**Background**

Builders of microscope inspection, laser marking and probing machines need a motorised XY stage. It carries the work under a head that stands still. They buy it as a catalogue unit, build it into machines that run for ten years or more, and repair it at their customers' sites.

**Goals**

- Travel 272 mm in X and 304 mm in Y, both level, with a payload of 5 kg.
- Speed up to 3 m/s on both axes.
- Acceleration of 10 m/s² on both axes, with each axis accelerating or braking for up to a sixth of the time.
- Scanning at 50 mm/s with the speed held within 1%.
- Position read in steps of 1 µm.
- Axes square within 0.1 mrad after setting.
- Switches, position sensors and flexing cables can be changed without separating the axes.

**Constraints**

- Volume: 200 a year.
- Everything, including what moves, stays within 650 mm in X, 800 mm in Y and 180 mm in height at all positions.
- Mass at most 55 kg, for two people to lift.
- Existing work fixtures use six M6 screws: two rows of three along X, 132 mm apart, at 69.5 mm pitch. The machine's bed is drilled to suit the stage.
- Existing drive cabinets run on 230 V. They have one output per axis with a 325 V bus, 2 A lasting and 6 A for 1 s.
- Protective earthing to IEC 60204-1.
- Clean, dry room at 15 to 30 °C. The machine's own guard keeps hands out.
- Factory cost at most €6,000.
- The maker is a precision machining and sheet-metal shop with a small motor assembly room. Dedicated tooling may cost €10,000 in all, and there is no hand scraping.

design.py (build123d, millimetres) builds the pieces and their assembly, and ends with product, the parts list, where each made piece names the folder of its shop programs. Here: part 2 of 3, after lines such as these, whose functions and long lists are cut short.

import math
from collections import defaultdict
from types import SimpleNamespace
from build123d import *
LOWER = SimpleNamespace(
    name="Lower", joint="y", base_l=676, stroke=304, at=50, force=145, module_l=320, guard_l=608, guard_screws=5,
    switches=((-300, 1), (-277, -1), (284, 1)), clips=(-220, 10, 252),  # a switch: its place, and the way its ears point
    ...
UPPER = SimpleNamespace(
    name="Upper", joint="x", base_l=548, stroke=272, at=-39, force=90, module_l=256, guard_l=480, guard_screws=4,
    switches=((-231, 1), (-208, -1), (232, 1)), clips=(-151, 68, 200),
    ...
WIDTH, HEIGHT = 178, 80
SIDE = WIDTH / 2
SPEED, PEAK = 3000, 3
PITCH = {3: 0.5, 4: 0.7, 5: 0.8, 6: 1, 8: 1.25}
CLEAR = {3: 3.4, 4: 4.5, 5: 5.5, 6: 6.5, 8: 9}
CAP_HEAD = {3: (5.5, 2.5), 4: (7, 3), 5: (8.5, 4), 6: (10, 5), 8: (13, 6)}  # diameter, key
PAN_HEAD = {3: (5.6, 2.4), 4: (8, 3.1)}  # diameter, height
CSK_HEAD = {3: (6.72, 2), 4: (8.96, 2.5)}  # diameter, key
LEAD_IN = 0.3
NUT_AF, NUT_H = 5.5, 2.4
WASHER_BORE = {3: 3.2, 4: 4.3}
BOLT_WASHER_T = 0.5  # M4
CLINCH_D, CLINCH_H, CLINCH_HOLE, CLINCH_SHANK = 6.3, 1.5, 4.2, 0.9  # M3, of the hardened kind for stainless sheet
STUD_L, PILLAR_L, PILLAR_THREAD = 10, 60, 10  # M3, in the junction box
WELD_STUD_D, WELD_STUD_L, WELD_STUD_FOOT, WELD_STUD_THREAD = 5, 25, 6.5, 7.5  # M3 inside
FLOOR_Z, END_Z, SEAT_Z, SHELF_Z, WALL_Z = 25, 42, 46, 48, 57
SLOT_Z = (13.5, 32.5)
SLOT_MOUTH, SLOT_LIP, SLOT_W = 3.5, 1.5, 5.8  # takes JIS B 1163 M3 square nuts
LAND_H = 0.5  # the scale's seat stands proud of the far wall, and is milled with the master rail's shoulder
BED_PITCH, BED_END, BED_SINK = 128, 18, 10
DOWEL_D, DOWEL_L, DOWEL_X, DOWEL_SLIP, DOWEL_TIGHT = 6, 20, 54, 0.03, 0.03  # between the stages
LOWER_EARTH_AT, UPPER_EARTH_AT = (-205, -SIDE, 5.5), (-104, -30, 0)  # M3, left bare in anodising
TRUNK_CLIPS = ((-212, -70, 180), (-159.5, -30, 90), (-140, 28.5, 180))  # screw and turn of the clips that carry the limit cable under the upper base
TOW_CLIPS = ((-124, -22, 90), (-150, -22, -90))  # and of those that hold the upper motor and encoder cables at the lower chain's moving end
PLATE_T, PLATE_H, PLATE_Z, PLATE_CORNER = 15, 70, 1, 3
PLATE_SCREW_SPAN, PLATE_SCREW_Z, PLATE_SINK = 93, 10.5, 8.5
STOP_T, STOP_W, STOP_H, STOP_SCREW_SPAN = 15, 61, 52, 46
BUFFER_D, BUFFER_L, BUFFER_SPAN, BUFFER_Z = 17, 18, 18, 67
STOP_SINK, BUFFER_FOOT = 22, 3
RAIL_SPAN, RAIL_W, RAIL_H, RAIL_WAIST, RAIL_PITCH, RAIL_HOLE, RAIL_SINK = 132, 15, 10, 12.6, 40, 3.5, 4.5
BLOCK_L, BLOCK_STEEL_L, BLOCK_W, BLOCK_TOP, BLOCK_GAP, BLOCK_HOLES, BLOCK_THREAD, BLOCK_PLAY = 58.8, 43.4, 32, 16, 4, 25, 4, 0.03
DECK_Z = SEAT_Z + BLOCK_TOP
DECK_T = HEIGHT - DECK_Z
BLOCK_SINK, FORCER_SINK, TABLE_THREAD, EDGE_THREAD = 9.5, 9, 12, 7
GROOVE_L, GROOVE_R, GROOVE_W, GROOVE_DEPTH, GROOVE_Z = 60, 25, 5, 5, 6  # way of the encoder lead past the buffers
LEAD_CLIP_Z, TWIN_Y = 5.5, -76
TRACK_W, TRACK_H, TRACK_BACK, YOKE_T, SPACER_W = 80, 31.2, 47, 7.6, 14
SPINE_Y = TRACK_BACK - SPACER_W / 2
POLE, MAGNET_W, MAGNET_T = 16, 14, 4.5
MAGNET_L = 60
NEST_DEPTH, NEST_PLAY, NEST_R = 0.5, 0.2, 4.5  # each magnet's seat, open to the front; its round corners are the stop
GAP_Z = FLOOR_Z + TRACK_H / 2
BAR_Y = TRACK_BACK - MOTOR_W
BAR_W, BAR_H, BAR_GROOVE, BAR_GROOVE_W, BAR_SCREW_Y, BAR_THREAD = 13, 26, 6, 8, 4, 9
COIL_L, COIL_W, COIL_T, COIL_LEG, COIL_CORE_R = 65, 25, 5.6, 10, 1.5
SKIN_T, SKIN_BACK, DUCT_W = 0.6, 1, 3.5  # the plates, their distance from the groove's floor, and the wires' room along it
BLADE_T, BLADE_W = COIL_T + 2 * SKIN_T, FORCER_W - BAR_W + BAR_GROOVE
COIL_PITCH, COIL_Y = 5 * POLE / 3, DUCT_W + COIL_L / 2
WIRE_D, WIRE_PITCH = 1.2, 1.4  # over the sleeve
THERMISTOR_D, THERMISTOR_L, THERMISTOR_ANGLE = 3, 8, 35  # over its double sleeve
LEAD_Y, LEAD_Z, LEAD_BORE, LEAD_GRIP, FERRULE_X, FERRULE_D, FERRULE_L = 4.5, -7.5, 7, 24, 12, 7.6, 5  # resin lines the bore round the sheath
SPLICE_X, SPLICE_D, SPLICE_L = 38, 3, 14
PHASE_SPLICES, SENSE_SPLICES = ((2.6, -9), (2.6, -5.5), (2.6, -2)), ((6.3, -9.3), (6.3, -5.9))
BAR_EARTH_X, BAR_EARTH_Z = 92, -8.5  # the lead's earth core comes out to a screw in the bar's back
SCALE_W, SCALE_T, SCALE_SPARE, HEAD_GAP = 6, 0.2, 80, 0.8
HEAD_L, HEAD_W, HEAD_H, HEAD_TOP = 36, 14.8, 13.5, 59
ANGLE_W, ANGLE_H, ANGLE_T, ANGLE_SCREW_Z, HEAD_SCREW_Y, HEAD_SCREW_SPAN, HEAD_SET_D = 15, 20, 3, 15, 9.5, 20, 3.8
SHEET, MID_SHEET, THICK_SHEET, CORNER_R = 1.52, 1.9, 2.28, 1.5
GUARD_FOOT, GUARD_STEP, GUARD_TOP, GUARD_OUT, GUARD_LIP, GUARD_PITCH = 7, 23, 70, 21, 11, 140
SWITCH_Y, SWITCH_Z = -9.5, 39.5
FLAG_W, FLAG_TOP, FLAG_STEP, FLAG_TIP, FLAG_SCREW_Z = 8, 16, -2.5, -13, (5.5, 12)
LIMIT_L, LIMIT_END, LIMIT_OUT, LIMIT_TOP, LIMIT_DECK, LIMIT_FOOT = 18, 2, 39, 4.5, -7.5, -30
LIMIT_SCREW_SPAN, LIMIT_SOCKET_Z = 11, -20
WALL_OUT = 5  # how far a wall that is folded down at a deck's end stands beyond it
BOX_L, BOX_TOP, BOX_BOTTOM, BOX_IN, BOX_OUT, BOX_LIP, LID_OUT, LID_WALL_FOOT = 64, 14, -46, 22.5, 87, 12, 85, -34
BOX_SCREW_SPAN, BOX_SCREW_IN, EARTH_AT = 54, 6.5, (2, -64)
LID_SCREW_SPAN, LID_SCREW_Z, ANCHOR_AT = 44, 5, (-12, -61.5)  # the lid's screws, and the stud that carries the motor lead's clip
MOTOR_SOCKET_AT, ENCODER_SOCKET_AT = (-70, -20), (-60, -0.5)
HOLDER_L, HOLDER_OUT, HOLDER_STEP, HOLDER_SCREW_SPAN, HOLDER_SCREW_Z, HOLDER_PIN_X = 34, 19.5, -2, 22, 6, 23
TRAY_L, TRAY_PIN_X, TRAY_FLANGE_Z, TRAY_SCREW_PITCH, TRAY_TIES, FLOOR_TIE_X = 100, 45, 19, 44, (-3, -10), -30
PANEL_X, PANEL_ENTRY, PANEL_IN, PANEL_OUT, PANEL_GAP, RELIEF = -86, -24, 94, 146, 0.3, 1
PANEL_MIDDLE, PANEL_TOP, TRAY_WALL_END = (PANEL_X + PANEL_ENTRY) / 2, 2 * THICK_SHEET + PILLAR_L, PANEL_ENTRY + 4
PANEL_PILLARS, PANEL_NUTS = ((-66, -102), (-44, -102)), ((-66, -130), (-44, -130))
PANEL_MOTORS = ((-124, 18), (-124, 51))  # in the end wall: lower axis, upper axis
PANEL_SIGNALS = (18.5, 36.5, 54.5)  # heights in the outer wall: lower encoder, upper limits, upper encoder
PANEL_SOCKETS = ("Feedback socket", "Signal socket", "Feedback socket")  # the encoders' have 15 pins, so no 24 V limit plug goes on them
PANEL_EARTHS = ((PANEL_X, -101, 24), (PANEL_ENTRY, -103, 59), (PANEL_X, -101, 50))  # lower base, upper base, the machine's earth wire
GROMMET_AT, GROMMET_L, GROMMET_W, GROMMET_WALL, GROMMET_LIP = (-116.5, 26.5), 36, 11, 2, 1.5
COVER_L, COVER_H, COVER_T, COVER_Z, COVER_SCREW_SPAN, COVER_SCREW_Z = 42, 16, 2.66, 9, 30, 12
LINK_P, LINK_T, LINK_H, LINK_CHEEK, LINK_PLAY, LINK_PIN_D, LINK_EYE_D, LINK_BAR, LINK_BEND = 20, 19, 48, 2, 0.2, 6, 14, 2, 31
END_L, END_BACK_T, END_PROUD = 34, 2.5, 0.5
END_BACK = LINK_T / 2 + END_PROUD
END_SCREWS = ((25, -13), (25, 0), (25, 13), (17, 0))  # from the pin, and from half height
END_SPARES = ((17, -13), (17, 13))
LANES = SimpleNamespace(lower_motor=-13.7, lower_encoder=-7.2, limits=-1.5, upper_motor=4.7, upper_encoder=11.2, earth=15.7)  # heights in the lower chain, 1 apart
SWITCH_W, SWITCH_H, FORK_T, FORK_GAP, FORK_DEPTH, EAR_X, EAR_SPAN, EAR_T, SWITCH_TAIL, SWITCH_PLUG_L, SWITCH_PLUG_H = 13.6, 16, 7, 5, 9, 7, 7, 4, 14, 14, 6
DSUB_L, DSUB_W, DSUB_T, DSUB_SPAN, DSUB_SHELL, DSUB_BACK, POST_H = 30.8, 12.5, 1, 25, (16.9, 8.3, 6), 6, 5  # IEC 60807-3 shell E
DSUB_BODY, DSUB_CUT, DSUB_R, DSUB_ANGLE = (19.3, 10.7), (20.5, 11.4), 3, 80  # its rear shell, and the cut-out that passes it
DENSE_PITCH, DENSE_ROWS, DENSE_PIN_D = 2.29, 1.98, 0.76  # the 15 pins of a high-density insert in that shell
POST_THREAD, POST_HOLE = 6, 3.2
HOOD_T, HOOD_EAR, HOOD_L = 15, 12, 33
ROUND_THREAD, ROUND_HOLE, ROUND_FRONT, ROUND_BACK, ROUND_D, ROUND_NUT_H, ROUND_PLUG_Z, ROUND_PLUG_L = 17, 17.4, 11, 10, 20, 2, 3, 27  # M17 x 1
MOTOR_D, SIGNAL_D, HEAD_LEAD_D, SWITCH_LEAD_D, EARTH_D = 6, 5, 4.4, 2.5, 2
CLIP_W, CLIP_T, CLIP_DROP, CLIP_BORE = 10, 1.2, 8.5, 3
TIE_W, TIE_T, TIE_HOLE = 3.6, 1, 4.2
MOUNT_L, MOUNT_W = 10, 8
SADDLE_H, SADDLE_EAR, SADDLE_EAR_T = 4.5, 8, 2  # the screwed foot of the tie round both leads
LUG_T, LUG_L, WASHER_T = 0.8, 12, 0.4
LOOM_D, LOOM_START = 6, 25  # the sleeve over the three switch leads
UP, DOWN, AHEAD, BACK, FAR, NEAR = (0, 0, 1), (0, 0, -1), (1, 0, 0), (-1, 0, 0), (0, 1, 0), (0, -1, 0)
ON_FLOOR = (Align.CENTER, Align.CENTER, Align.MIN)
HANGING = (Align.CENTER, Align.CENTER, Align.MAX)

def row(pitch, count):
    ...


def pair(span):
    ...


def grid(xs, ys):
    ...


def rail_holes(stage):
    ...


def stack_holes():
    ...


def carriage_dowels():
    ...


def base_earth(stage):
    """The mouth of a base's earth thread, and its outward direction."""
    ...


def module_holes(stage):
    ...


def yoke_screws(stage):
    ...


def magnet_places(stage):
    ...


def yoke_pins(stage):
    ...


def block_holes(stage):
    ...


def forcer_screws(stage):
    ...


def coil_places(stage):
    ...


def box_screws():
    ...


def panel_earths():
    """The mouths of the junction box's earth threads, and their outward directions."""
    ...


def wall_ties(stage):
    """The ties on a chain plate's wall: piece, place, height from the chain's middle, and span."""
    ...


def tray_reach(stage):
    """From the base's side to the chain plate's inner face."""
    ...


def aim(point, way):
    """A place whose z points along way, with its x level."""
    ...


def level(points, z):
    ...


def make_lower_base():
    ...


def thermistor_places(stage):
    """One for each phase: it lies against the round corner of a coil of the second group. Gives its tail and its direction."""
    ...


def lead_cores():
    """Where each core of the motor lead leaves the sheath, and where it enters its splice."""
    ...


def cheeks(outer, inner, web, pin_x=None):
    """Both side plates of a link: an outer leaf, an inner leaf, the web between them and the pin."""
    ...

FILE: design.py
def chain_end(way):
    """An end bracket, reaching from its pin along x (way = 1, with eyes) or against it (way = -1, with pins)."""
    r = LINK_T / 2
    wedge = lambda start: [(way * start, r), (way * END_L, r), (way * END_L, r - 2 * END_BACK_T), (way * 12, -r), (way * (start + 4 * bool(start)), -r)][::-way]
    with BuildSketch() as outer:
        Polygon(*wedge(0 if way > 0 else 3.4), align=None)
        if way > 0:
            Circle(r)
            Circle((LINK_PIN_D + LINK_PLAY) / 2, mode=Mode.SUBTRACT)
        else:
            Circle(r + LINK_PLAY, mode=Mode.SUBTRACT)
    with BuildSketch() as inner:
        Polygon(*wedge(1), align=None)
        if way > 0:
            Circle(LINK_EYE_D / 2 + LINK_PLAY, mode=Mode.SUBTRACT)
        else:
            Circle(LINK_EYE_D / 2)
    with BuildPart() as part:
        add(cheeks(outer.sketch, inner.sketch, outer.sketch & inner.sketch, None if way > 0 else 0))
        with Locations((way * (END_L / 2 + 1), END_BACK - END_BACK_T / 2, 0)):
            Box(END_L - 2, END_BACK_T, LINK_H - 4 * LINK_CHEEK)
        with Locations(*[aim((way * x, END_BACK, z), FAR) for x, z in END_SCREWS + END_SPARES]):
            Hole(CLEAR[3] / 2)
    return part.part


def make_chain_fixed_end():
    return chain_end(1)


def make_chain_moving_end():
    return chain_end(-1)


def chain_pins(stage, at):
    """The chain's pins from the carriage to the fixed plate, with the carriage at that place: two straight runs and a half turn."""
    start, y, r = at + stage.holder_x + HOLDER_PIN_X, -SIDE - HOLDER_OUT - END_BACK, stage.chain_r

    def point(run, centre):
        turn = min(max((start + run - centre) / r, 0), math.pi)
        straight = start + run - centre - turn * r
        return centre + r * math.sin(turn) - abs(straight), y - r + r * math.cos(turn)

    def walk(centre):
        pins, run = [point(0, centre)], 0
        for _ in range(stage.links):
            for _ in range(8):
                run += LINK_P - math.dist(point(run, centre), pins[-1])
            pins.append(point(run, centre))
        return pins

    centre = (start + stage.anchor_x + stage.links * LINK_P - math.pi * r) / 2
    for _ in range(6):
        centre += (stage.anchor_x - walk(centre)[-1][0]) / 2
    return walk(centre)


def chain_headings(stage, at):
    pins = chain_pins(stage, at)
    return [-math.degrees(math.atan2(abs(b[1] - a[1]), b[0] - a[0])) for a, b in zip(pins, pins[1:])]


def chain_bends(stage, at):
    headings = [0] + chain_headings(stage, at)
    return [b - a for a, b in zip(headings, headings[1:])]


# ---------------------------------------------------------------- switches, connectors and cable fittings

def make_limit_switch():
    with BuildPart() as part:
        Box(FORK_T, SWITCH_W, SWITCH_H, align=ON_FLOOR)
        chamfer(part.edges().group_by(Axis.Z)[-1], 0.6)
        Box(EAR_X + FORK_T / 2, SWITCH_W, EAR_T, align=(Align.MIN, Align.CENTER, Align.MIN))
        Box(SWITCH_TAIL, SWITCH_W, SWITCH_H - FORK_DEPTH, align=(Align.MAX, Align.CENTER, Align.MIN))
        with Locations((0, 0, SWITCH_H)):
            Box(FORK_T, FORK_GAP, FORK_DEPTH, align=HANGING, mode=Mode.SUBTRACT)
        with level(grid([EAR_X], pair(EAR_SPAN)), EAR_T):
            Hole(CLEAR[3] / 2)
        with Locations((-SWITCH_TAIL, 0, SWITCH_PLUG_H / 2)):  # contact tongue
            Box(10, 9, 1.5)
    return part.part


def make_switch_plug():
    with BuildPart() as part:
        Box(SWITCH_PLUG_L, SWITCH_W - 0.6, SWITCH_PLUG_H, align=(Align.MAX, Align.CENTER, Align.CENTER))
        chamfer(part.edges().filter_by(Axis.X), 0.6)
        Box(10.2, 9.1, 1.6, mode=Mode.SUBTRACT)
    return part.part


def d_outline(width, height):
    """A D of that overall size."""
    with BuildSketch() as shape:
        Trapezoid(width + 2 * DSUB_R * (1 / math.tan(math.radians(DSUB_ANGLE / 2)) - 1), height, DSUB_ANGLE)
        fillet(shape.vertices(), DSUB_R)
    return shape.sketch


def dsub_cut_out():
    with BuildSketch() as cut:
        add(d_outline(*DSUB_CUT))
        with Locations(*grid(pair(DSUB_SPAN), [0])):
            Circle(POST_HOLE / 2)
    return cut.sketch


def d_shape(grow):
    with BuildSketch() as shape:
        Trapezoid(DSUB_SHELL[0] + 2 * grow, DSUB_SHELL[1] + 2 * grow, DSUB_ANGLE)
        fillet(shape.vertices(), 2 + grow)
    return shape.sketch


def dsub_socket(pins, pin_d):
    """z = 0 is the panel's outer face, as for the plugs."""
    # Each cable ends on its connector as one, not spread to the single contacts
    with BuildPart() as part:
        with BuildSketch():
            RectangleRounded(DSUB_L, DSUB_W, 1)
            with Locations(*grid(pair(DSUB_SPAN), [0])):
                Circle(CLEAR[3] / 2, mode=Mode.SUBTRACT)
        extrude(amount=DSUB_T)
        extrude(d_outline(*DSUB_BODY), amount=DSUB_BACK, dir=DOWN)
        with BuildSketch(Plane.XY.offset(DSUB_T)):
            add(d_shape(0))
            add(d_shape(-0.5), mode=Mode.SUBTRACT)
        extrude(amount=DSUB_SHELL[2])
        with level(pins, DSUB_T):
            Cylinder(pin_d / 2, DSUB_SHELL[2] - 1, align=ON_FLOOR)
    return part.part


def make_signal_socket():
    return dsub_socket(grid(row(2.77, 5), [-1.42]) + grid(row(2.77, 4), [1.42]), 1)


def make_feedback_socket():
    return dsub_socket([(x + side * DENSE_PITCH / 4, y) for side, y in zip((1, -1, 1), row(DENSE_ROWS, 3)) for x in row(DENSE_PITCH, 5)], DENSE_PIN_D)


def make_jack_post():
    with BuildPart() as part:
        with BuildSketch():
            RegularPolygon(2.5, 6, major_radius=False, rotation=30)
        extrude(amount=POST_H)
        Cylinder(3 / 2, POST_THREAD, align=HANGING)
        with Locations((0, 0, POST_H)):
            Hole(3 / 2, POST_H - 0.5)
    return part.part


def make_encoder_plug():
    front, waist = DSUB_T + POST_H, DSUB_SPAN / 2 - 3.5
    half = [(DSUB_L / 2, front), (DSUB_L / 2, front + HOOD_EAR), (waist, front + HOOD_EAR), (waist, HOOD_L - 5), (waist - 4, HOOD_L)]
    with BuildPart() as part:
        with BuildSketch(Plane.XZ):
            Polygon(*half, *[(-x, z) for x, z in reversed(half)], align=None)
        extrude(amount=HOOD_T / 2, both=True)
        chamfer(part.faces().filter_by(Axis.Y).edges(), 1)
        extrude(Plane.XY.offset(front) * d_shape(0.5), amount=0.5 - POST_H)
        extrude(Plane.XY.offset(DSUB_T) * d_shape(0.05), amount=DSUB_SHELL[2] + 0.2, mode=Mode.SUBTRACT)
        with level(grid(pair(DSUB_SPAN), [0]), front):
            Hole(CLEAR[3] / 2)
    return part.part


def make_motor_socket():
    with BuildPart() as part:
        with Locations((0, 0, -ROUND_BACK)):
            Cylinder(ROUND_THREAD / 2, ROUND_BACK + ROUND_FRONT, align=ON_FLOOR)
        with Locations((0, 0, -THICK_SHEET)):
            Cylinder(ROUND_D / 2, 2.5, align=HANGING)
        with BuildSketch(Plane.XY.offset(ROUND_FRONT)):  # mouth with its keyway and seven pins
            Circle(ROUND_THREAD / 2 - 2)
            Rectangle(2, ROUND_THREAD / 2 - 1.2, align=(Align.CENTER, Align.MIN))
            with PolarLocations(4, 7):
                Circle(0.5, mode=Mode.SUBTRACT)
        extrude(amount=-8, mode=Mode.SUBTRACT)
    return part.part


def make_socket_nut():
    with BuildPart() as part:
        with BuildSketch():
            RegularPolygon(ROUND_D / 2, 6, major_radius=False)
            Circle(ROUND_THREAD / 2, mode=Mode.SUBTRACT)
        extrude(amount=ROUND_NUT_H)
    return part.part


def make_motor_plug():
    r, seam = ROUND_D / 2, ROUND_FRONT + 2
    with BuildPart() as part:
        with BuildSketch(Plane.XZ):
            Polygon((0, ROUND_FRONT), (ROUND_THREAD / 2, ROUND_FRONT), (ROUND_THREAD / 2, ROUND_PLUG_Z), (r, ROUND_PLUG_Z), (r, seam - 0.5), (r - 0.5, seam), (r, seam + 0.5),
                    (r, ROUND_PLUG_L - 5), (r - 4, ROUND_PLUG_L - 3), (r - 5, ROUND_PLUG_L), (0, ROUND_PLUG_L), align=None)
        revolve(axis=Axis.Z)
    return part.part


def make_earth_lug():
    with BuildPart() as part:
        with BuildSketch():
            Circle(3)
            Rectangle(LUG_L, 3, align=(Align.MIN, Align.CENTER))
            Circle(1.6, mode=Mode.SUBTRACT)
        extrude(amount=LUG_T)
        with Locations((LUG_L, 0, 0)):  # crimped barrel
            Box(5, 3, 3, align=(Align.MAX, Align.CENTER, Align.MIN))
    return part.part


def make_grommet():
    """z = 0 is the panel's outer face."""
    with BuildPart() as part:
        for grow, top, height in ((GROMMET_LIP, GROMMET_LIP, GROMMET_LIP), (0, 0, THICK_SHEET), (GROMMET_LIP, -THICK_SHEET, GROMMET_LIP)):
            with BuildSketch(Plane.XY.offset(top)):
                SlotOverall(GROMMET_L + 2 * grow, GROMMET_W + 2 * grow, rotation=90)
                SlotOverall(GROMMET_L - 2 * GROMMET_WALL, GROMMET_W - 2 * GROMMET_WALL, rotation=90, mode=Mode.SUBTRACT)
            extrude(amount=-height)
    return part.part


def make_cable_clip(bore):
    """A P-clip; its screw lies on the y axis."""
    r = bore / 2 + CLIP_T
    with BuildPart() as part:
        with BuildSketch(Plane.XZ):
            Circle(CLIP_W / 2)
            Rectangle(CLIP_W, CLIP_DROP, align=(Align.CENTER, Align.MAX))
            Circle(CLEAR[3] / 2, mode=Mode.SUBTRACT)
        extrude(amount=2 * CLIP_T)
        with Locations(aim((0, -r, -CLIP_DROP), AHEAD)):
            Cylinder(r, CLIP_W)
            Hole(bore / 2)
    return part.part


def make_cable_tie(span, d=MOTOR_D):
    """Drawn through two holes of a plate, which lies under z = 0, and round the cables on it."""
    room = THICK_SHEET + d
    with BuildPart() as part:
        with BuildSketch(Plane.YZ):
            with Locations((0, room / 2 - THICK_SHEET)):
                RectangleRounded(span + TIE_T, room + 2 * TIE_T, 2 * TIE_T)
                RectangleRounded(span - TIE_T, room, TIE_T, mode=Mode.SUBTRACT)
        extrude(amount=TIE_W / 2, both=True)
        with Locations((0, span / 3, d)):
            Box(TIE_W + 2, 5, 4, align=ON_FLOOR)
    return part.part


def make_loom_tie():
    with BuildPart() as part:
        Cylinder(LOOM_D / 2 + TIE_T, TIE_W)
        with Locations((-LOOM_D / 2 - 2, 0, 0)):
            Box(4, 5, TIE_W + 2)
        Hole(LOOM_D / 2 - 0.2)
    return part.part


def tie_round(lift, *leads):
    """A tie round leads that run along x at that distance from z = 0, each given as (y, diameter)."""
    with BuildPart() as part:
        with BuildSketch(Plane.YZ):
            for grow, mode in ((0.8, Mode.ADD), (0.05, Mode.SUBTRACT)):
                for y, d in leads:
                    with Locations((y, lift + d / 2)):
                        Circle(d / 2 + grow, mode=mode)
        extrude(amount=TIE_W / 2, both=True)
    return part.part


def make_tie_mount():
    with BuildPart() as part:
        add(tie_round(TIE_T, (0, HEAD_LEAD_D)))
        Box(MOUNT_L, MOUNT_W, 0.8, align=ON_FLOOR)
    return part.part


def make_twin_tie_mount():
    """A screwed saddle, with its tie round the encoder and motor leads."""
    with BuildPart() as part:
        add(tie_round(SADDLE_H, (-HEAD_LEAD_D / 2, HEAD_LEAD_D), (MOTOR_D / 2, MOTOR_D)))
        Box(TIE_W + 2, MOUNT_W, SADDLE_H - 0.1, align=ON_FLOOR)
        with BuildSketch():
            with Locations((SADDLE_EAR / 2, 0)):
                SlotCenterToCenter(SADDLE_EAR, MOUNT_W)
            with Locations((SADDLE_EAR, 0)):
                Circle(CLEAR[3] / 2, mode=Mode.SUBTRACT)
        extrude(amount=SADDLE_EAR_T)
    return part.part


# ---------------------------------------------------------------- standard fasteners

def make_cap_screw(d, length):
    head, key = CAP_HEAD[d]
    with BuildPart() as part:
        Cylinder(head / 2, d, align=ON_FLOOR)
        Cylinder(d / 2, length, align=HANGING)
        chamfer([part.edges().sort_by(Axis.Z)[end] for end in (0, -1)], 0.1 * d)
        with BuildSketch(Plane.XY.offset(d)):
            RegularPolygon(key / 2, 6, major_radius=False)
        extrude(amount=-0.55 * d, mode=Mode.SUBTRACT)
    return part.part


def make_pan_screw(d, length):
    head, high = PAN_HEAD[d]
    with BuildPart() as part:
        Cylinder(head / 2, high, align=ON_FLOOR)
        fillet(part.edges().sort_by(Axis.Z)[-1], high / 2)
        Cylinder(d / 2, length, align=HANGING)
        with BuildSketch(Plane.XY.offset(high)):
            Rectangle(0.9 * d, 0.25 * d)
            Rectangle(0.25 * d, 0.9 * d)
        extrude(amount=-0.6 * high, mode=Mode.SUBTRACT)
    return part.part


def make_countersunk_screw(d, length):
    head, key = CSK_HEAD[d]
    with BuildPart() as part:
        Cone(d / 2, head / 2, (head - d) / 2, align=HANGING)
        Cylinder(d / 2, length, align=HANGING)
        with BuildSketch():
            RegularPolygon(key / 2, 6, major_radius=False)
        extrude(amount=-0.45 * d, mode=Mode.SUBTRACT)
    return part.part


def make_clinch_stud():
    # Its flush head is left out
    with BuildPart() as part:
        Cylinder(3 / 2, STUD_L, align=ON_FLOOR)
        chamfer(part.edges().sort_by(Axis.Z)[-1], LEAD_IN)
    return part.part


def make_weld_stud():
    with BuildPart() as part:
        Cylinder(WELD_STUD_FOOT / 2, 1, align=ON_FLOOR)
        Cylinder(WELD_STUD_D / 2, WELD_STUD_L, align=ON_FLOOR)
        with Locations((0, 0, WELD_STUD_L)):
            Hole(3 / 2, WELD_STUD_THREAD)
    return part.part


def make_pillar():
    with BuildPart() as part:
        with BuildSketch():
            RegularPolygon(NUT_AF / 2, 6, major_radius=False)
        extrude(amount=PILLAR_L)
        with Locations(aim((0, 0, 0), DOWN), (0, 0, PILLAR_L)):
            Hole(3 / 2, PILLAR_THREAD)
    return part.part


def make_clinch_nut():
    with BuildPart() as part:
        Cylinder(CLINCH_D / 2, CLINCH_H, align=ON_FLOOR)
        Cylinder(CLINCH_HOLE / 2, CLINCH_SHANK, align=HANGING)
        Hole(3 / 2)
    return part.part


def make_dowel(d, length):
    with BuildPart() as part:
        Cylinder(d / 2, length, align=ON_FLOOR)
        chamfer(part.edges().filter_by(GeomType.CIRCLE), 0.1 * d)
    return part.part


def make_nut():
    with BuildPart() as part:
        with BuildSketch():
            RegularPolygon(NUT_AF / 2, 6, major_radius=False)
            Circle(3 / 2, mode=Mode.SUBTRACT)
        extrude(amount=NUT_H)
    return part.part


def make_lock_washer(d, thickness):
    with BuildPart() as part:
        with BuildSketch():
            Circle(d)
            Circle(WASHER_BORE[d] / 2, mode=Mode.SUBTRACT)
            with PolarLocations(d, 9):
                Rectangle(1.2, 0.5, mode=Mode.SUBTRACT)
        extrude(amount=thickness)
    return part.part


def make_slot_nut():
    with BuildPart() as part:
        Box(NUT_AF, NUT_AF, NUT_H, align=HANGING)
        chamfer(part.edges().group_by(Axis.Z)[-1], LEAD_IN)
        Hole(3 / 2)
    return part.part


# ---------------------------------------------------------------- where everything goes, and in which order

places, bodies = defaultdict(list), defaultdict(list)
order, joins, joints, loops, drives, cables = [], [], [], [], [], []


def rounded(vector):
    return [round(v, 4) + 0.0 for v in vector]


class Frame:
    """A frame on one body, in which copies, steps and cable points are given."""

    def __init__(self, body, place):
        self.body, self.place = body, place

    def shifted(self, x=0, y=0, z=0, turn=0):
        return Frame(self.body, self.place * Location((x, y, z), (0, 0, turn)))

    def facing(self, point, way, turn=0):
        return Frame(self.body, self.place * aim(point, way)).shifted(turn=turn)

    def point(self, point):
        return rounded((self.place * Location(point)).position)

    def way(self, way):
        return rounded((Vector(self.point(way)) - self.place.position).normalized())

    def add(self, piece, point=(0, 0, 0), way=UP):
        places[piece].append(self.place * aim(point, way))
        bodies[self.body].append(f"{piece}-{len(places[piece])}")
        return bodies[self.body][-1]

    def step(self, copies, way=UP, travel=60):
        return {"put": copies, "from": self.way(way), "travel": travel}

    def screws(self, piece, points, way=UP, travel=45):
        return self.step([self.add(piece, point, way) for point in points], way, travel)

    def via(self, point, way):
        return [self.body, self.point(point), self.way(way)]


def group(name, steps):
    return {"group": name, "steps": steps}


def clip_steps(frame, piece, screw="Pan screw M3x8"):
    """A P-clip under the frame's origin, with its loop toward +y."""
    return [frame.step([frame.add(piece, way=NEAR)], DOWN, 15), frame.screws(screw, [(0, 0, -2 * CLIP_T)], DOWN, 15)]


def through_clips(clips, d, ways):
    return [clip.via((x * way[0], CLIP_DROP, -d / 2 - CLIP_T), way) for clip, way in zip(clips, ways) for x in pair(CLIP_W - 2)]


def trunk_clips(fixed, clips=TRUNK_CLIPS):
    return [fixed.shifted(x, y, turn=turn) for x, y, turn in clips]


def earth_frame(stage, fixed):
    return fixed.facing(*base_earth(stage), 0 if stage is LOWER else -90)


def fit_base(stage, fixed):
    """The base with its earth lug, and every nut that its side grooves need; a dab of grease keeps each nut at its station."""
    copy, name = fixed.add(f"{stage.name} base"), f"{stage.joint} base"
    kinds = ["Lead clip"] * len(TRUNK_CLIPS) + ["Motor clip", "Signal clip"]
    clips = [step for clip, piece in zip(trunk_clips(fixed, TRUNK_CLIPS + TOW_CLIPS), kinds) for step in clip_steps(clip, piece)] if stage is UPPER else []
    order.extend([group(name, [fixed.step([copy]), *earth_steps(earth_frame(stage, fixed)), *clips]), fixed.step([f"@{name}"])])
    if stage is UPPER:  # these four screws stay in reach: they are tightened again once the finished axis has been turned square about its first dowel
        order.append(fixed.screws("Cap screw M6x25", [(x, y, FLOOR_Z - BED_SINK) for x, y in stack_holes()], travel=80))
    nuts = []
    order.append(fixed.step(nuts, AHEAD, stage.base_l))
    return copy, nuts


def groove_screws(fixed, nuts, piece, xs, z, thickness, way=NEAR):
    nuts += [fixed.add("Slot nut", (x, way[1] * (SIDE - SLOT_LIP), z), way) for x in xs]
    order.append(fixed.screws(piece, [(x, way[1] * (SIDE + thickness), z) for x in xs], way, 10))


def fit_guides(stage, fixed, moving):
    for y in pair(RAIL_SPAN):
        copy = fixed.add(f"{stage.name} rail", (0, y, SEAT_Z))
        caps = [fixed.add("Rail cap", (x, y, SEAT_Z + RAIL_H)) for x in rail_holes(stage)]
        joins.extend([cap, copy, "press"] for cap in caps)
        order.extend([fixed.step([copy]), fixed.screws("Cap screw M3x12", [(x, y, SEAT_Z + RAIL_H - RAIL_SINK) for x in rail_holes(stage)]), fixed.step(caps)])
        blocks = [moving.shifted(x, y, -BLOCK_TOP, 0 if x > 0 else 180).add("Guide block") for x in pair(stage.block_span)]
        order.append(fixed.step(blocks, AHEAD, stage.base_l))


def fit_track(stage, fixed):
    """The yokes are screwed together bare. Then each magnet is glued and pushed into its seat from the open side, over a plastic keeper in the gap.
    Magnets lie north and south in turn, with unlike poles facing."""
    magnets = {}
    for number, middle in enumerate(pair(stage.module_l), 1):
        module, name = fixed.shifted(middle, SPINE_Y, FLOOR_Z), f"{stage.joint} track {number}"
        bottom = module.add(f"{stage.name} bottom yoke")
        top = module.add(f"{stage.name} top yoke", (0, 0, TRACK_H - YOKE_T))
        xs, y, seat = magnet_places(stage), SPACER_W / 2 - TRACK_W + MAGNET_L / 2, YOKE_T - NEST_DEPTH
        below = [module.add("Magnet", (x, y, seat)) for x in xs]
        above = [module.add("Magnet", (x, y, TRACK_H - seat - MAGNET_T)) for x in xs]
        pins = [module.add("Yoke dowel", (x, 0, 0.5)) for x in yoke_pins(stage)]
        joins.extend([[m, bottom, "glue"] for m in below] + [[m, top, "glue"] for m in above] + [[pin, bottom, "press"] for pin in pins])
        order.append(group(name, [module.step([bottom]), module.step(pins), module.step([module.add(f"{stage.name} track spacer", (0, 0, YOKE_T))]), module.step([top]),
                                  module.screws("Yoke screw", [(x, 0, TRACK_H) for x in yoke_screws(stage)]), module.step(below, NEAR, TRACK_W), module.step(above, NEAR, TRACK_W)]))
        order.extend([module.step([f"@{name}"]), module.screws("Cap screw M5x35", [(x, 0, TRACK_H - YOKE_T) for x in module_holes(stage)])])
        magnets.update({middle + x: m for x, m in zip(xs, below)})
    return magnets[min(magnets, key=lambda x: abs(x - stage.at))]


def earth_steps(frame):
    """A lug on an anodised face, over a toothed washer that bites through the coat."""
    return [frame.screws(piece, [(0, 0, z)], travel=10) for piece, z in (("Lock washer", 0), ("Earth lug", WASHER_T), ("Pan screw M3x6", WASHER_T + LUG_T))]


def from_lug(frame):
    return frame.via((LUG_L, 0, WASHER_T + 1.5), AHEAD)


def wire_forcer(stage, junction, blade):
    """Each phase runs along the groove's floor to the last group of coils and back through every third coil; the first three meet in the star point.
    Every second coil is connected the other way round. The three thermistors are in series."""
    xs, heights = coil_places(stage), row(WIRE_PITCH, 4)
    outer, inner = (DUCT_W / 2 + y for y in pair(WIRE_PITCH))
    splices, window = PHASE_SPLICES + SENSE_SPLICES, SPLICE_X + SPLICE_L + 4 - stage.forcer_l / 2
    along = lambda x, y, z, way=AHEAD: blade.via((x, y, z), way)
    from_splice = lambda k, x, y, z: [junction.via((SPLICE_X + SPLICE_L, *splices[k]), AHEAD), blade.via((window + x, -1, -1.2), (2, 1, 0)), along(window + x + 5, y, z)]
    from_coil = lambda x, z: [blade.via((x, DUCT_W, z), (3, -1, 0)), along(x + 4, inner, z)]
    to_coil = lambda x, y, z: [along(x - 4, y, z), blade.via((x, DUCT_W, z), (2, 1, 0))]
    feeds = [from_splice(k, x, outer, z) + to_coil(coil, outer, z) for k, x, z, coil in zip(range(3), (9, 5, 1), heights, xs[-3:])]
    links = [from_coil(a + 1, heights[i % 3]) + to_coil(b - 1, inner, heights[i % 3]) for i, (a, b) in enumerate(zip(xs, xs[3:]))]
    star = [from_coil(a + 1, heights[3]) + to_coil(b - 1, inner, heights[3]) for a, b in zip(xs[:2], xs[1:])]
    tails = [(tail.X, blade.via(tuple(tail), tuple(way)), blade.via(tuple(tail), tuple(-way))) for tail, way in thermistor_places(stage)]
    to_sensor = lambda k, y: [along(tails[k][0] - 6, y, heights[3]), tails[k][1]]
    senses = [from_splice(3, 13, inner, heights[3]) + to_sensor(0, inner), from_splice(4, 11, outer, heights[3]) + to_sensor(2, outer)]
    senses += [[tails[k][2], along(tails[k][0] + 4, inner, heights[3]), *to_sensor(k + 1, inner)] for k in range(2)]
    for wires, colour in ((feeds + links + star, "brown"), (senses, "white")):
        cables.extend({"d": WIRE_D, "finish": f"{colour} plastic", "through": wire} for wire in wires)


def bar_earth(junction):
    return junction.facing((BAR_EARTH_X, 0, BAR_EARTH_Z), NEAR, 180)


def lay_motor_lead(junction, way):
    """The sheath from the junction pocket along that way to the socket, and inside it six cores: three phases, two for the thermistors, and earth."""
    sheath = [*[junction.via((x, LEAD_Y, LEAD_Z), BACK) for x in (LEAD_GRIP, 0)], *way]
    cables.append({"d": MOTOR_D, "finish": "light grey rubber", "through": sheath})
    for k, (_, splice) in enumerate(lead_cores()):
        cables.append({"d": WIRE_D, "finish": "brown plastic" if k < len(PHASE_SPLICES) else "white plastic", "through": [junction.via(tuple(splice), BACK), *sheath]})
    cables.append({"d": EARTH_D, "finish": "green rubber", "through": [from_lug(bar_earth(junction)), junction.via((SPLICE_X, -1.9, BAR_EARTH_Z), BACK), *sheath]})


def fit_forcer(stage, forcer):
    """The coil pack is cast into its bar; then the lead is spliced on, and the junction pocket is filled."""
    blade, junction, name = forcer.shifted(0, BAR_W - BAR_GROOVE), forcer.shifted(-stage.forcer_l / 2), f"{stage.joint} forcer"
    bar, resin = forcer.add(f"{stage.name} forcer bar"), blade.add(f"{stage.name} potting")
    plates = [blade.add(f"{stage.name} coil plate", (0, SKIN_BACK, z)) for z in (-BLADE_T / 2, COIL_T / 2)]
    coils = [blade.add("Coil", (x, COIL_Y, -COIL_T / 2)) for x in coil_places(stage)]
    sensors = [blade.shifted(*tail, -THERMISTOR_ANGLE).add("Thermistor", way=FAR) for tail, _ in thermistor_places(stage)]
    splices = [junction.add("Lead splice", (SPLICE_X, y, z), AHEAD) for y, z in PHASE_SPLICES + SENSE_SPLICES]
    ferrule, seal = junction.add("Lead ferrule", (FERRULE_X, LEAD_Y, LEAD_Z), AHEAD), junction.add("Lead potting")
    joins.extend([[coil, plates[0], "glue"] for coil in coils] + [[copy, resin, "glue"] for copy in plates + sensors + [bar]] + [[copy, seal, "glue"] for copy in splices + [ferrule, bar]])
    order.append(group(name, [
        blade.step(plates[:1]), blade.step(coils), blade.step(sensors), blade.step(plates[1:]), blade.step([bar], NEAR), {"put": [resin], "in_place": "poured"},
        blade.step([ferrule], NEAR), blade.step(splices, NEAR), {"put": [seal], "in_place": "poured"}, *earth_steps(bar_earth(junction))]))
    wire_forcer(stage, junction, blade)
    return f"@{name}", coils[len(coils) // 2]


def lead_clips(stage, moving):
    """On the carriage's far edge, with their loops upward."""
    return [moving.facing((x, SIDE, LEAD_CLIP_Z), NEAR) for x in stage.lead_clips]

def fit_carriage(stage, moving):
    """The forcer is hung under the carriage and slid into the track from the end. The carriage's shoulder is pressed against the master blocks while it is screwed down."""
    forcer = moving.shifted(0, BAR_Y, GAP_Z - DECK_Z)
    deck, strip = moving.add(f"{stage.name} carriage"), forcer.add(f"{stage.name} forcer strip", (0, BAR_SCREW_Y, BAR_H / 2))
    cast, coil = fit_forcer(stage, forcer)
    order.append(group(f"{stage.joint} carriage", [moving.step([cast]), moving.step([strip]), moving.step([deck]),
                                                   moving.screws("Cap screw M4x25", [(x, BAR_Y + BAR_SCREW_Y, DECK_T - FORCER_SINK) for x in forcer_screws(stage)])]))
    order.append(moving.step([f"@{stage.joint} carriage"], AHEAD, stage.base_l))
    order.append(moving.screws("Cap screw M3x12", [(x, y, DECK_T - BLOCK_SINK) for x, y in block_holes(stage)]))
    end = -stage.carriage_l / 2
    order.append(moving.step([moving.add("Cable cover", (end, 0, COVER_Z), BACK)], BACK))
    order.append(moving.screws("Flush screw", [(end - COVER_T, y, COVER_SCREW_Z) for y in pair(COVER_SCREW_SPAN)], BACK))
    order.append(moving.step([moving.add("Twin tie mount", (end, TWIN_Y, DECK_T / 2), BACK)], BACK))
    order.append(moving.screws("Pan screw M3x8", [(end - SADDLE_EAR_T, TWIN_Y + SADDLE_EAR, DECK_T / 2)], BACK))
    order.extend(step for clip in lead_clips(stage, moving) for step in clip_steps(clip, "Lead clip"))
    return deck, coil


def fit_ends(stage, fixed):
    for turn in (0, 180):
        end = fixed.shifted(turn=turn).shifted(stage.base_l / 2)
        name = f"{stage.joint} stop {turn}"
        buffers = [end.add("Buffer", (-STOP_T, y, BUFFER_Z), BACK) for y in pair(BUFFER_SPAN)]
        order.append(group(name, [end.step([end.add("Buffer block", (-STOP_T / 2, 0, FLOOR_Z))]), end.step(buffers, BACK),
                                  end.screws("Cap screw M4x16", [(-STOP_T - BUFFER_FOOT, y, BUFFER_Z) for y in pair(BUFFER_SPAN)], BACK)]))
        order.extend([end.step([f"@{name}"]), end.screws("Cap screw M6x40", [(-STOP_T / 2, y, FLOOR_Z + STOP_H - STOP_SINK) for y in pair(STOP_SCREW_SPAN)], travel=70)])
        order.extend([end.step([end.add("End plate")], AHEAD), end.screws("Cap screw M8x16", [(PLATE_T - PLATE_SINK, y, PLATE_SCREW_Z) for y in pair(PLATE_SCREW_SPAN)], AHEAD)])


def fit_encoder(stage, fixed, moving, bed, nuts):
    tape = fixed.add(f"{stage.name} scale", (stage.head_x, SIDE + LAND_H, HEAD_TOP - HEAD_H / 2))
    joins.append([tape, bed, "glue"])
    head, name = moving.shifted(stage.head_x, SIDE, HEAD_TOP - DECK_Z), f"{stage.joint} head"
    order.append(fixed.step([tape], FAR))
    order.append(group(name, [head.step([head.add("Read head")]), head.step([head.add("Head bracket")]), head.screws("Cap screw M3x8", [(x, HEAD_SCREW_Y, ANGLE_T) for x in pair(HEAD_SCREW_SPAN)])]))
    order.extend([head.step([f"@{name}"], FAR), head.screws("Cap screw M3x8", [(x, ANGLE_T, ANGLE_SCREW_Z) for x in pair(HEAD_SCREW_SPAN)], FAR)])
    order.append(fixed.step([fixed.add(f"{stage.name} guard", (0, SIDE, 0))], FAR))
    groove_screws(fixed, nuts, "Pan screw M3x6", row(GUARD_PITCH, stage.guard_screws), SLOT_Z[0], SHEET, FAR)


def dsub_steps(panel, thickness, piece="Signal socket"):
    """panel lies on the sheet's outer face."""
    return [panel.step([panel.add(piece)], travel=20), panel.screws("Jack post", [(x, 0, DSUB_T) for x in pair(DSUB_SPAN)], travel=20),
            panel.shifted(turn=90).screws("Nut", [(0, y, -thickness) for y in pair(DSUB_SPAN)], DOWN, 8)]


def motor_socket_steps(panel):
    return [panel.step([panel.add("Motor socket")], DOWN, 20), panel.screws("Socket nut", [(0, 0, 0)])]


def fit_switches(stage, fixed, moving, nuts):
    """Two limits and a home switch, their flags, and their leads to the limit connector, whose back it gives. The brackets slide in their groove.
    An upper limit goes dark 9 or 10 beyond the stroke and stays so 2 into the buffers, which peak force presses by 0.5; the amplifier latches it through a harder bounce."""
    for number, (x, way) in enumerate(stage.switches, 1):
        switch, name = fixed.shifted(x, SWITCH_Y - SIDE, SWITCH_Z, 0 if way > 0 else 180), f"{stage.joint} switch {number}"
        order.append(group(name, [
            fixed.step([fixed.add("Switch bracket", (x, -SIDE, SLOT_Z[1]))]), switch.step([switch.add("Limit switch"), switch.add("Switch plug", (-SWITCH_TAIL, 0, SWITCH_PLUG_H / 2))]),
            switch.screws("Pan screw M3x8", [(EAR_X, y, EAR_T) for y in pair(EAR_SPAN)]), switch.screws("Nut", [(EAR_X, y, -SHEET) for y in pair(EAR_SPAN)], DOWN)]))
        order.append(fixed.step([f"@{name}"], NEAR))
        groove_screws(fixed, nuts, "Pan screw M3x6", [x + u for u in pair(2 * EAR_X)], SLOT_Z[1], SHEET)
    for x in stage.flags:
        order.extend([moving.step([moving.add(stage.flag, (x, -SIDE, 0))], NEAR), moving.screws("Pan screw M3x6", [(x, -SIDE - MID_SHEET, z) for z in FLAG_SCREW_Z], NEAR)])
    middle = LIMIT_END + (LIMIT_L - stage.base_l) / 2
    holder, front = fixed.shifted(middle, -SIDE, SLOT_Z[1]), -LIMIT_L / 2 - WALL_OUT
    order.append(group(f"{stage.joint} limit socket", [holder.step([holder.add("Limit holder")]), *dsub_steps(holder.facing((front, -LIMIT_OUT / 2, LIMIT_SOCKET_Z), BACK), MID_SHEET)]))
    order.append(holder.step([f"@{stage.joint} limit socket"], NEAR))
    groove_screws(fixed, nuts, "Pan screw M3x6", [middle + x for x in pair(LIMIT_SCREW_SPAN)], SLOT_Z[1], MID_SHEET)
    order.append(fixed.step([fixed.add("Cable clip", (x, -SIDE, SLOT_Z[1])) for x in stage.clips], NEAR))
    groove_screws(fixed, nuts, "Pan screw M3x8", stage.clips, SLOT_Z[1], 2 * CLIP_T)

    side, z = fixed.shifted(y=-SIDE), SWITCH_Z + SWITCH_PLUG_H / 2
    first, home, last = [x - way * (SWITCH_TAIL + SWITCH_PLUG_L) for x, way in stage.switches]
    knot = side.shifted(home - 3, -8, 15)
    clipped = [side.via((x, -CLIP_BORE / 2 - CLIP_T, SLOT_Z[1] - CLIP_DROP), BACK) for x in reversed(stage.clips)]
    leads = [
        [side.via((last, SWITCH_Y, z), BACK), side.via((last - 8, -10.5, z - 8), DOWN), side.via((last, -12.5, z - 16), AHEAD), side.via((last + 8, -12.5, z - 24), DOWN),
         side.via((last + 16, -10, z - 33), AHEAD), side.via((last + 24, -6, z - 25.5), UP), side.via((last + 16, -3, z - 18), BACK), *clipped],
        [side.via((home, SWITCH_Y, z), AHEAD), side.via((home + 9, SWITCH_Y, z - 12), DOWN)],
        [side.via((first, SWITCH_Y, z), BACK), side.via((first - 8.5, -11, z - 8), (0, -1, -3)), side.via((first, -14, z - 15), AHEAD), side.via((home - 3, -13, z - 11), AHEAD),
         side.via((home + 5, -12, z - 19), DOWN)],
    ]
    for lead, (y, h) in zip(leads, ((1.3, -0.8), (0, 1.5), (-1.3, -0.8))):
        cables.append({"d": SWITCH_LEAD_D, "finish": "black rubber", "through": [
            *lead, knot.via((0, y, h), BACK), knot.via((-LOOM_START, y - 2, h - 2), (-9, -1, 0))]})
    back = holder.shifted(front + DSUB_BACK, -LIMIT_OUT / 2, LIMIT_SOCKET_Z)
    cables.append({"d": LOOM_D, "finish": "black rubber", "through": [knot.via((-LOOM_START, -2, -2), (-9, -1, 0)), back.via((0, 0, 0), BACK)]})
    order.append({"put": [knot.add("Loom tie", way=AHEAD)], "in_place": "tied"})
    return back


def fit_box(stage, moving, deck):
    """The connector box with its plugs, and the leads that end in it. The lid is screwed to the carriage before the trough closes it.
    Gives the points where the motor and encoder cables leave the plugs."""
    box, front, name = moving.shifted(stage.box_x + BOX_L / 2, -SIDE), BOX_L / 2 + WALL_OUT, f"{stage.joint} box"
    motor, encoder = (front, *MOTOR_SOCKET_AT), (front, *ENCODER_SOCKET_AT)
    earth, anchor = box.shifted(*EARTH_AT, BOX_TOP - THICK_SHEET, 90), box.shifted(*ANCHOR_AT, BOX_TOP - THICK_SHEET - WELD_STUD_L, 180)
    lid, stud = box.add("Box lid"), anchor.add("Weld stud", (0, 0, WELD_STUD_L), DOWN)
    trough, clinched = box.add("Box trough"), [box.add("Clinch nut", (x, y, BOX_TOP - THICK_SHEET - SHEET), DOWN) for x, y in box_screws()]
    joins.extend([[stud, lid, "weld"]] + [[nut, trough, "press"] for nut in clinched])
    order.append(group(name, [
        box.step([lid]), box.step([stud], DOWN), earth.screws("Pan screw M3x8", [(0, 0, THICK_SHEET)]),
        *[earth.screws(piece, [(0, 0, -z)], DOWN) for piece, z in (("Earth lug", 0), ("Lock washer", LUG_T), ("Nut", LUG_T + WASHER_T))],
        *motor_socket_steps(box.facing(motor, AHEAD)), *dsub_steps(box.facing(encoder, AHEAD), THICK_SHEET), *clip_steps(anchor, "Motor clip")]))
    order.append(box.step([f"@{name}"], travel=80))
    for number, x in enumerate(pair(LID_SCREW_SPAN), 1):  # each washer is captive on its screw
        bolt = box.facing((x, -THICK_SHEET, LID_SCREW_Z), NEAR)
        order.append(group(f"{name} bolt {number}", [bolt.screws("Box bolt", [(0, 0, BOLT_WASHER_T)]), bolt.screws("Box washer", [(0, 0, BOLT_WASHER_T)], DOWN)]))
        order.append(bolt.step([f"@{name} bolt {number}"], travel=100))
    order.append(group(f"{name} trough", [box.step([trough]), box.step(clinched, DOWN, 10)]))
    order.extend([box.step([f"@{name} trough"], BACK, 80), box.screws("Pan screw M3x6", [(x, y, BOX_TOP) for x, y in box_screws()]),
                  box.screws("Motor plug", [motor], AHEAD), box.screws("Encoder plug", [encoder], AHEAD),
                  box.screws("Pan screw M3x16", [(front + DSUB_T + POST_H + HOOD_EAR, encoder[1] + y, encoder[2]) for y in pair(DSUB_SPAN)], AHEAD)])

    end, lift, high, low = -stage.carriage_l / 2, TIE_T + HEAD_LEAD_D / 2, LEAD_CLIP_Z + CLIP_DROP, DECK_T / 2
    corner_y, tie_y, twin_x = SIDE - 14, TWIN_Y + 23, end - SADDLE_H - HEAD_LEAD_D / 2
    mounts = [moving.add("Tie mount", (end, y, high - 2), BACK) for y in (corner_y, tie_y)]
    joins.extend([copy, deck, "glue"] for copy in mounts)
    order.append(moving.step(mounts))
    head_end, head_y, head_z = stage.head_x + HEAD_L / 2, SIDE + LAND_H + SCALE_T + HEAD_GAP + HEAD_W / 3, HEAD_TOP - HEAD_H / 2 - DECK_Z
    over = [moving.via((head_end, head_y, head_z), AHEAD), moving.via((head_end + 13, SIDE + 5, (head_z + high) / 2), UP),  # it stays 1.8 under the table's top
            *[moving.via((x, SIDE + 8.5, high), BACK) for x in (head_end, head_end - HEAD_L)]]
    direct = [moving.via((head_end - HEAD_L, head_y, head_z), BACK)]
    cables.append({"d": HEAD_LEAD_D, "finish": "black rubber", "through": [
        *(over if stage is UPPER else direct), *through_clips(lead_clips(stage, moving), HEAD_LEAD_D, [BACK] * len(stage.lead_clips)),
        moving.via((end + 10, SIDE + 9, high), BACK), moving.via((end - lift, SIDE - 4, high - 2), NEAR), moving.via((end - lift, corner_y, high - 2), NEAR), moving.via((end - lift, GROOVE_L / 2 + 17, GROOVE_Z), NEAR),
        *[moving.via((end + GROOVE_DEPTH / 2, y, GROOVE_Z), NEAR) for y in pair(-COVER_L - 2)], moving.via((end - lift, -11 - GROOVE_L / 2, GROOVE_Z + 2), (0, -2, 1)),
        moving.via((end - lift, tie_y, high - 2), NEAR), *[moving.via((twin_x, y, low + HEAD_LEAD_D / 2), NEAR) for y in (TWIN_Y + SADDLE_EAR + 1, TWIN_Y)],
        moving.via((twin_x + 1, -SIDE - 13, 7), (1, -10, -4)), moving.via((end, -SIDE - 28, -1.5), (2, -5, -3)), box.via((-BOX_L / 2, motor[1], -12), (4, -1, 1)),
        box.via((ANCHOR_AT[0], motor[1] + 1, -7.5), (6, 1, 1)), box.via((front - DSUB_BACK, *ENCODER_SOCKET_AT), AHEAD)]})
    junction = moving.shifted(-stage.forcer_l / 2, BAR_Y, GAP_Z - DECK_Z)
    lay_motor_lead(junction, [
        junction.via((-19, LEAD_Y - 9, LEAD_Z + 22), (0, -1, 1.4)), moving.via((end - SADDLE_H - MOTOR_D / 2, TWIN_Y, low - MOTOR_D / 2), NEAR),
        moving.via((twin_x, -SIDE - 13, 1), (1, -10, -4)), moving.via((end - 1, -SIDE - 28, -8), (2, -5, -3)),
        box.via((-BOX_L / 2, motor[1], -19), (5, -1, 0)), *through_clips([anchor], MOTOR_D, [BACK]), box.via((front - ROUND_BACK, *MOTOR_SOCKET_AT), AHEAD)])
    cables.append({"d": EARTH_D, "finish": "green rubber", "through": [
        earth.via((LUG_L, 0, -1.5), AHEAD), earth.via((LUG_L + 9, 0, -12), DOWN), box.via((EARTH_AT[0] + 10, motor[1] + 9, motor[2] + 4), (2, -1, 0)), box.via((front - ROUND_BACK, motor[1] + 4, motor[2] + 3), AHEAD)]})
    return box.via((front + ROUND_PLUG_L, *MOTOR_SOCKET_AT), AHEAD), box.via((front + HOOD_L, *ENCODER_SOCKET_AT), AHEAD)


def hinge_name(stage, number):
    return f"{stage.joint} chain {number + 1}"


def fit_chain(stage, fixed, moving, nuts):
    """The chain between its holder on the carriage and its plate on the base. Gives the links' frames and the plate's."""
    pins, z = chain_pins(stage, stage.at), stage.chain_z + LINK_H / 2
    tray, name = fixed.shifted(stage.anchor_x - TRAY_PIN_X, -SIDE), f"{stage.joint} chain plate"
    anchor = fixed.shifted(*pins[-1], z, 180)
    plate = tray.add(f"{stage.name} chain plate")
    studs = [tray.add("Clinch stud", (x, y, 0)) for x, y in PANEL_PILLARS + PANEL_NUTS if stage is LOWER]
    joins.extend([stud, plate, "press"] for stud in studs)
    order.append(group(name, [tray.step([plate]), *[tray.step([stud], DOWN, 15) for stud in studs], anchor.step([anchor.add("Chain fixed end")], NEAR, 30), anchor.screws("Pan screw M3x8", [(x, END_BACK - END_BACK_T, h) for x, h in END_SCREWS], NEAR, 30),
                              anchor.screws("Nut", [(x, END_BACK + THICK_SHEET, h) for x, h in END_SCREWS], FAR)]))
    order.append(tray.step([f"@{name}"], NEAR))
    groove_screws(fixed, nuts, "Cap screw M3x8", [stage.anchor_x - TRAY_PIN_X + x for x in row(TRAY_SCREW_PITCH, 3)], SLOT_Z[0], THICK_SHEET)
    if stage is LOWER:
        fit_panel(tray)

    holder, name = moving.shifted(stage.holder_x, -SIDE), f"{stage.joint} chain holder"
    tow = moving.shifted(pins[0][0] - stage.at, pins[0][1], z - DECK_Z)
    order.append(group(name, [holder.step([holder.add(f"{stage.name} chain holder")]), tow.step([tow.add("Chain moving end")], NEAR),
                              tow.screws("Flush screw", [(-x, END_BACK + THICK_SHEET, h) for x, h in END_SCREWS], FAR),
                              tow.screws("Nut", [(-x, END_BACK - END_BACK_T, h) for x, h in END_SCREWS], NEAR)]))
    order.extend([holder.step([f"@{name}"], UP, 90), holder.screws("Pan screw M4x8", [(x, -THICK_SHEET, HOLDER_SCREW_Z) for x in pair(HOLDER_SCREW_SPAN)], NEAR)])

    links = [Frame(f"{stage.joint} link {i + 1}", fixed.place).shifted(*pin, z, heading) for i, (pin, heading) in enumerate(zip(pins, chain_headings(stage, stage.at)))]
    parent = moving.body
    for i, bend in enumerate(chain_bends(stage, stage.at)):
        order.append({"put": [links[i].add("Chain link")], "in_place": "opened"})  # its cheeks spring over the last link's pins
        joints.append({"name": hinge_name(stage, i), "type": "hinge", "on": parent, "moves": links[i].body, "at": fixed.point((*pins[i], z)), "axis": UP,
                       "range": [round(-LINK_BEND - bend, 1), round(1 - bend, 1)], "limp": True})
        parent = links[i].body
    loops.append({"between": [parent, fixed.body], "at": fixed.point((*pins[-1], z)), "axis": UP})

    wall = tray.shifted(0, -tray_reach(stage), z)
    ties = [wall.add(piece, (x, 0, height), FAR) for piece, x, height, _ in wall_ties(stage)] + [tray.shifted(FLOOR_TIE_X, y, stage.floor_z, 90).add(stage.tie, way=DOWN) for y in stage.floor_ties]
    joins.extend([tie, plate, "tie"] for tie in ties)
    order.append({"put": ties, "in_place": "tied"})
    return links, tray, wall


def fit_stage(stage, fixed, body):
    moving = Frame(body, fixed.place).shifted(stage.at, 0, DECK_Z)
    # The range is the controller's stroke; the buffers stand 13 to 17 beyond it
    joints.append({"name": stage.joint, "type": "slide", "on": fixed.body, "moves": body, "at": moving.point((0, 0, RAIL_H / 2 - BLOCK_TOP)), "axis": fixed.way(AHEAD),
                   "range": [end - stage.at for end in pair(stage.stroke)]})
    bed, nuts = fit_base(stage, fixed)
    fit_guides(stage, fixed, moving)
    magnet = fit_track(stage, fixed)
    deck, coil = fit_carriage(stage, moving)
    drives.append({"joint": stage.joint, "by": [magnet, coil], "rated": stage.force, "peak": PEAK * stage.force, "speed": SPEED, "brake": False})
    fit_ends(stage, fixed)
    fit_encoder(stage, fixed, moving, bed, nuts)
    limits = fit_switches(stage, fixed, moving, nuts)
    links, tray, wall = fit_chain(stage, fixed, moving, nuts)
    motor, encoder = fit_box(stage, moving, deck)
    return SimpleNamespace(fixed=fixed, moving=moving, deck=deck, links=links, tray=tray, wall=wall, motor=motor, encoder=encoder, limits=limits)


def through_chain(built, height, tied, d):
    """A cable's way through every link at that height from the middle, and through the ties on the chain plate."""
    over_screws = built.wall.via((TRAY_PIN_X - END_L + 6, 5.5 + d / 2, (height + tied) / 2), (-4, -1, 0))
    return [link.via((LINK_P / 2, 0, height), AHEAD) for link in built.links] + [over_screws] + [built.wall.via((x, d / 2, tied), BACK) for x in TRAY_TIES]


def earth_screws(tray):
    """On the junction box's outside, with the lugs pointing toward their wires."""
    return [tray.facing(mouth, way, 90 if way is BACK else -135) for mouth, way in panel_earths()]


def fit_panel(tray):
    """The closed junction box, with the sockets for the cables from the drive cabinet and an earth screw for each wire."""
    panel, earths, entry = tray.add("Socket panel"), earth_screws(tray), tray.facing((PANEL_ENTRY, *GROMMET_AT), AHEAD)
    clinched, grommet = [earth.add("Clinch nut", (0, 0, -THICK_SHEET), DOWN) for earth in earths], entry.add("Grommet")
    joins.extend([[nut, panel, "press"] for nut in clinched] + [[grommet, panel, "snap"]])
    steps = [tray.step([panel]), *[earth.step([nut], DOWN, 10) for earth, nut in zip(earths, clinched)], entry.step([grommet], travel=10)]
    steps += [step for at in PANEL_MOTORS for step in motor_socket_steps(tray.facing((PANEL_X, *at), BACK))]
    steps += [step for z, piece in zip(PANEL_SIGNALS, PANEL_SOCKETS) for step in dsub_steps(tray.facing((PANEL_MIDDLE, -PANEL_OUT, z), NEAR), THICK_SHEET, piece)]
    steps += [step for earth in earths for step in earth_steps(earth)]
    order.extend([group("panel", steps), tray.step(["@panel"], travel=80),
                  *[tray.screws(piece, [(x, y, 2 * THICK_SHEET) for x, y in points], travel=80) for piece, points in (("Nut", PANEL_NUTS), ("Pillar", PANEL_PILLARS))],
                  tray.step([tray.add("Panel cover")], travel=80), tray.screws("Pan screw M3x6", [(x, y, PANEL_TOP + SHEET) for x, y in PANEL_PILLARS])])


def lay_cables(lower, upper):
    """The upper stage's motor and encoder cables pass under its chain plate, its limit cable and earth wire under its base; all go on through the lower chain."""
    tow, tray, middle = lower.links[0], lower.tray, LOWER.chain_z + LINK_H / 2
    motor_clip, signal_clip = trunk_clips(upper.fixed, TOW_CLIPS)

    def crossing(x, d, height, out, clip, way):
        under = UPPER.floor_z - d / 2
        edge, reach, top = -TRAY_L / 2, tray_reach(UPPER), HEIGHT - CLIP_T - d / 2 - middle
        return [upper.tray.via((edge - 19, 18 - reach + out, 9 + out / 2), (0, 1, -1)), upper.tray.via((edge - 2 - out / 2, 34 - reach + out, under - 1), (6, 1, 0)),
                *[upper.tray.via((FLOOR_TIE_X + x, y, under), FAR) for y in reversed(UPPER.floor_ties)],
                tow.via((54 + out / 2, -4 - out / 2, top - out), (-1, -1, 0)), tow.via((12, -20 - out, top - out / 2), BACK), *through_clips([clip], d, [way]),
                tow.via((-END_L, -13 - 1.5 * out, top), (-6, 1, 0)), tow.via((-END_L - (top - height) / 2, -7 - out, (top + height) / 2), DOWN), tow.via((-END_L, -2, height), AHEAD)]

    def down_chain(height, d):
        return [*through_chain(lower, height, height, d), tray.via((PANEL_ENTRY - THICK_SHEET - GROMMET_LIP, GROMMET_AT[0], middle + height), BACK)]

    motors = [tray.via((PANEL_X + ROUND_BACK, *at), BACK) for at in PANEL_MOTORS]
    signals = [tray.via((PANEL_MIDDLE, DSUB_BACK - PANEL_OUT, z), NEAR) for z in PANEL_SIGNALS]
    under = HEIGHT - middle - HEAD_LEAD_D / 2 - CLIP_T
    trunk = [upper.limits.via((0, 6, -1), AHEAD), upper.limits.via((24, 11, -11), (8, 3, -4)), *through_clips(trunk_clips(upper.fixed), HEAD_LEAD_D, (BACK, AHEAD, BACK)),
             tow.via((-60, -8, under), FAR), tow.via((-60, 8, under - 17), DOWN), tow.via((-59, 7, LANES.limits + 19), DOWN), tow.via((-END_L - 4, 1, LANES.limits), AHEAD)]
    grey, black, green = {"d": MOTOR_D, "finish": "light grey rubber"}, {"d": SIGNAL_D, "finish": "black rubber"}, {"d": EARTH_D, "finish": "green rubber"}
    cables.extend([
        {**grey, "through": [upper.motor, *through_chain(upper, -2, -3, MOTOR_D), *crossing(3, MOTOR_D, LANES.upper_motor, 0, motor_clip, AHEAD), *down_chain(LANES.upper_motor, MOTOR_D), motors[1]]},
        {**black, "through": [upper.encoder, *through_chain(upper, 10, 3, SIGNAL_D), *crossing(-3, SIGNAL_D, LANES.upper_encoder, 6, signal_clip, BACK), *down_chain(LANES.upper_encoder, SIGNAL_D), signals[2]]},
        {**black, "d": HEAD_LEAD_D, "through": [*trunk, *down_chain(LANES.limits, HEAD_LEAD_D), signals[1]]},
        {**grey, "through": [lower.motor, tow.via((-8, -5, LANES.lower_motor + 1), (5, 2, -0.5)), *down_chain(LANES.lower_motor, MOTOR_D), motors[0]]},
        {**black, "through": [lower.encoder, tow.via((-6, -7, LANES.lower_encoder + 4), (5, 3, -3)), *down_chain(LANES.lower_encoder, SIGNAL_D), signals[0]]},
    ])

    to_bed, to_saddle = [earth.via((LUG_L, 0, WASHER_T + 1.5), BACK) for earth in earth_screws(tray)[:2]]
    floor = lower.fixed.shifted(LOWER_EARTH_AT[0] + LUG_L, -SIDE, EARTH_D / 2)  # the wire lies beyond the chain holder's reach
    cables.extend([
        {**green, "through": [from_lug(earth_frame(LOWER, lower.fixed)), floor.via((8, -12, 0), NEAR), floor.via((8, -80, 0), NEAR),
                              tray.via((PANEL_X - 12, PANEL_EARTHS[0][1], EARTH_D / 2), AHEAD), to_bed]},
        {**green, "through": [from_lug(earth_frame(UPPER, upper.fixed)), tow.via((-END_L, 14, under), BACK), tow.via((-END_L - 16, 8, (under + LANES.earth) / 2), DOWN), tow.via((-END_L, 2, LANES.earth), AHEAD),
                              *through_chain(lower, LANES.earth, LANES.earth, EARTH_D), to_saddle]},
    ])


def show_step(x, y, seconds):
    move = {}
    for stage, at in ((UPPER, round(x, 1)), (LOWER, round(y, 1))):
        move[stage.joint] = round(at - stage.at, 1)
        for i, (bend, drawn) in enumerate(zip(chain_bends(stage, at), chain_bends(stage, stage.at))):
            if i not in (0, stage.links // 2):
                move[hinge_name(stage, i)] = round(bend - drawn, 3)
    return {"move": move, "seconds": seconds, "steady": True}


def show(steps=36, lead=3, first=13):
    angles = [k * math.tau / steps for k in range(first, first + steps + 1)]
    ellipse = [(UPPER.stroke / 2 * math.cos(a), LOWER.stroke / 2 * math.sin(a)) for a in angles]
    line = [(UPPER.at + (ellipse[0][0] - UPPER.at) * k / lead, LOWER.at + (ellipse[0][1] - LOWER.at) * k / lead) for k in range(lead)]
    return [show_step(x, y, 0.15) for x, y in line[1:] + ellipse + line[::-1]]


def copies(piece, shape):
    return [place * shape for place in places[piece]]


def thread(d, start, end, male=False, pitch=None):
    return {"male": male, "d": d, "pitch": pitch or PITCH[d], "from": start, "to": end}


def made(names, material, finish):
    return {name: {"folder": name.lower().replace(" ", "_"), "material": material, "finish": finish} for name in names}


def both(*names):
    return [f"{stage.name} {name}" for name in names for stage in (LOWER, UPPER)]


def bought(name, material, finish, grams, **more):
    return {"bought": name, "material": material, "finish": finish, "grams": grams, **more}


if __name__ == "__main__":
    lower = fit_stage(LOWER, Frame("bed", Rot(0, 0, -90)), "saddle")
    dowels = [lower.moving.add("Stack dowel", (x, y, DECK_T - DOWEL_L / 2)) for x, y in carriage_dowels()]
    joins.extend([dowel, lower.deck, "press"] for dowel in dowels)
    order.append(lower.moving.step(dowels))
    upper = fit_stage(UPPER, Frame("saddle", Pos(0, -LOWER.at, HEIGHT)), "table")
    lay_cables(lower, upper)

    assembly = Compound(children=[
        *copies("Lower base", make_lower_base()),  # Lower base
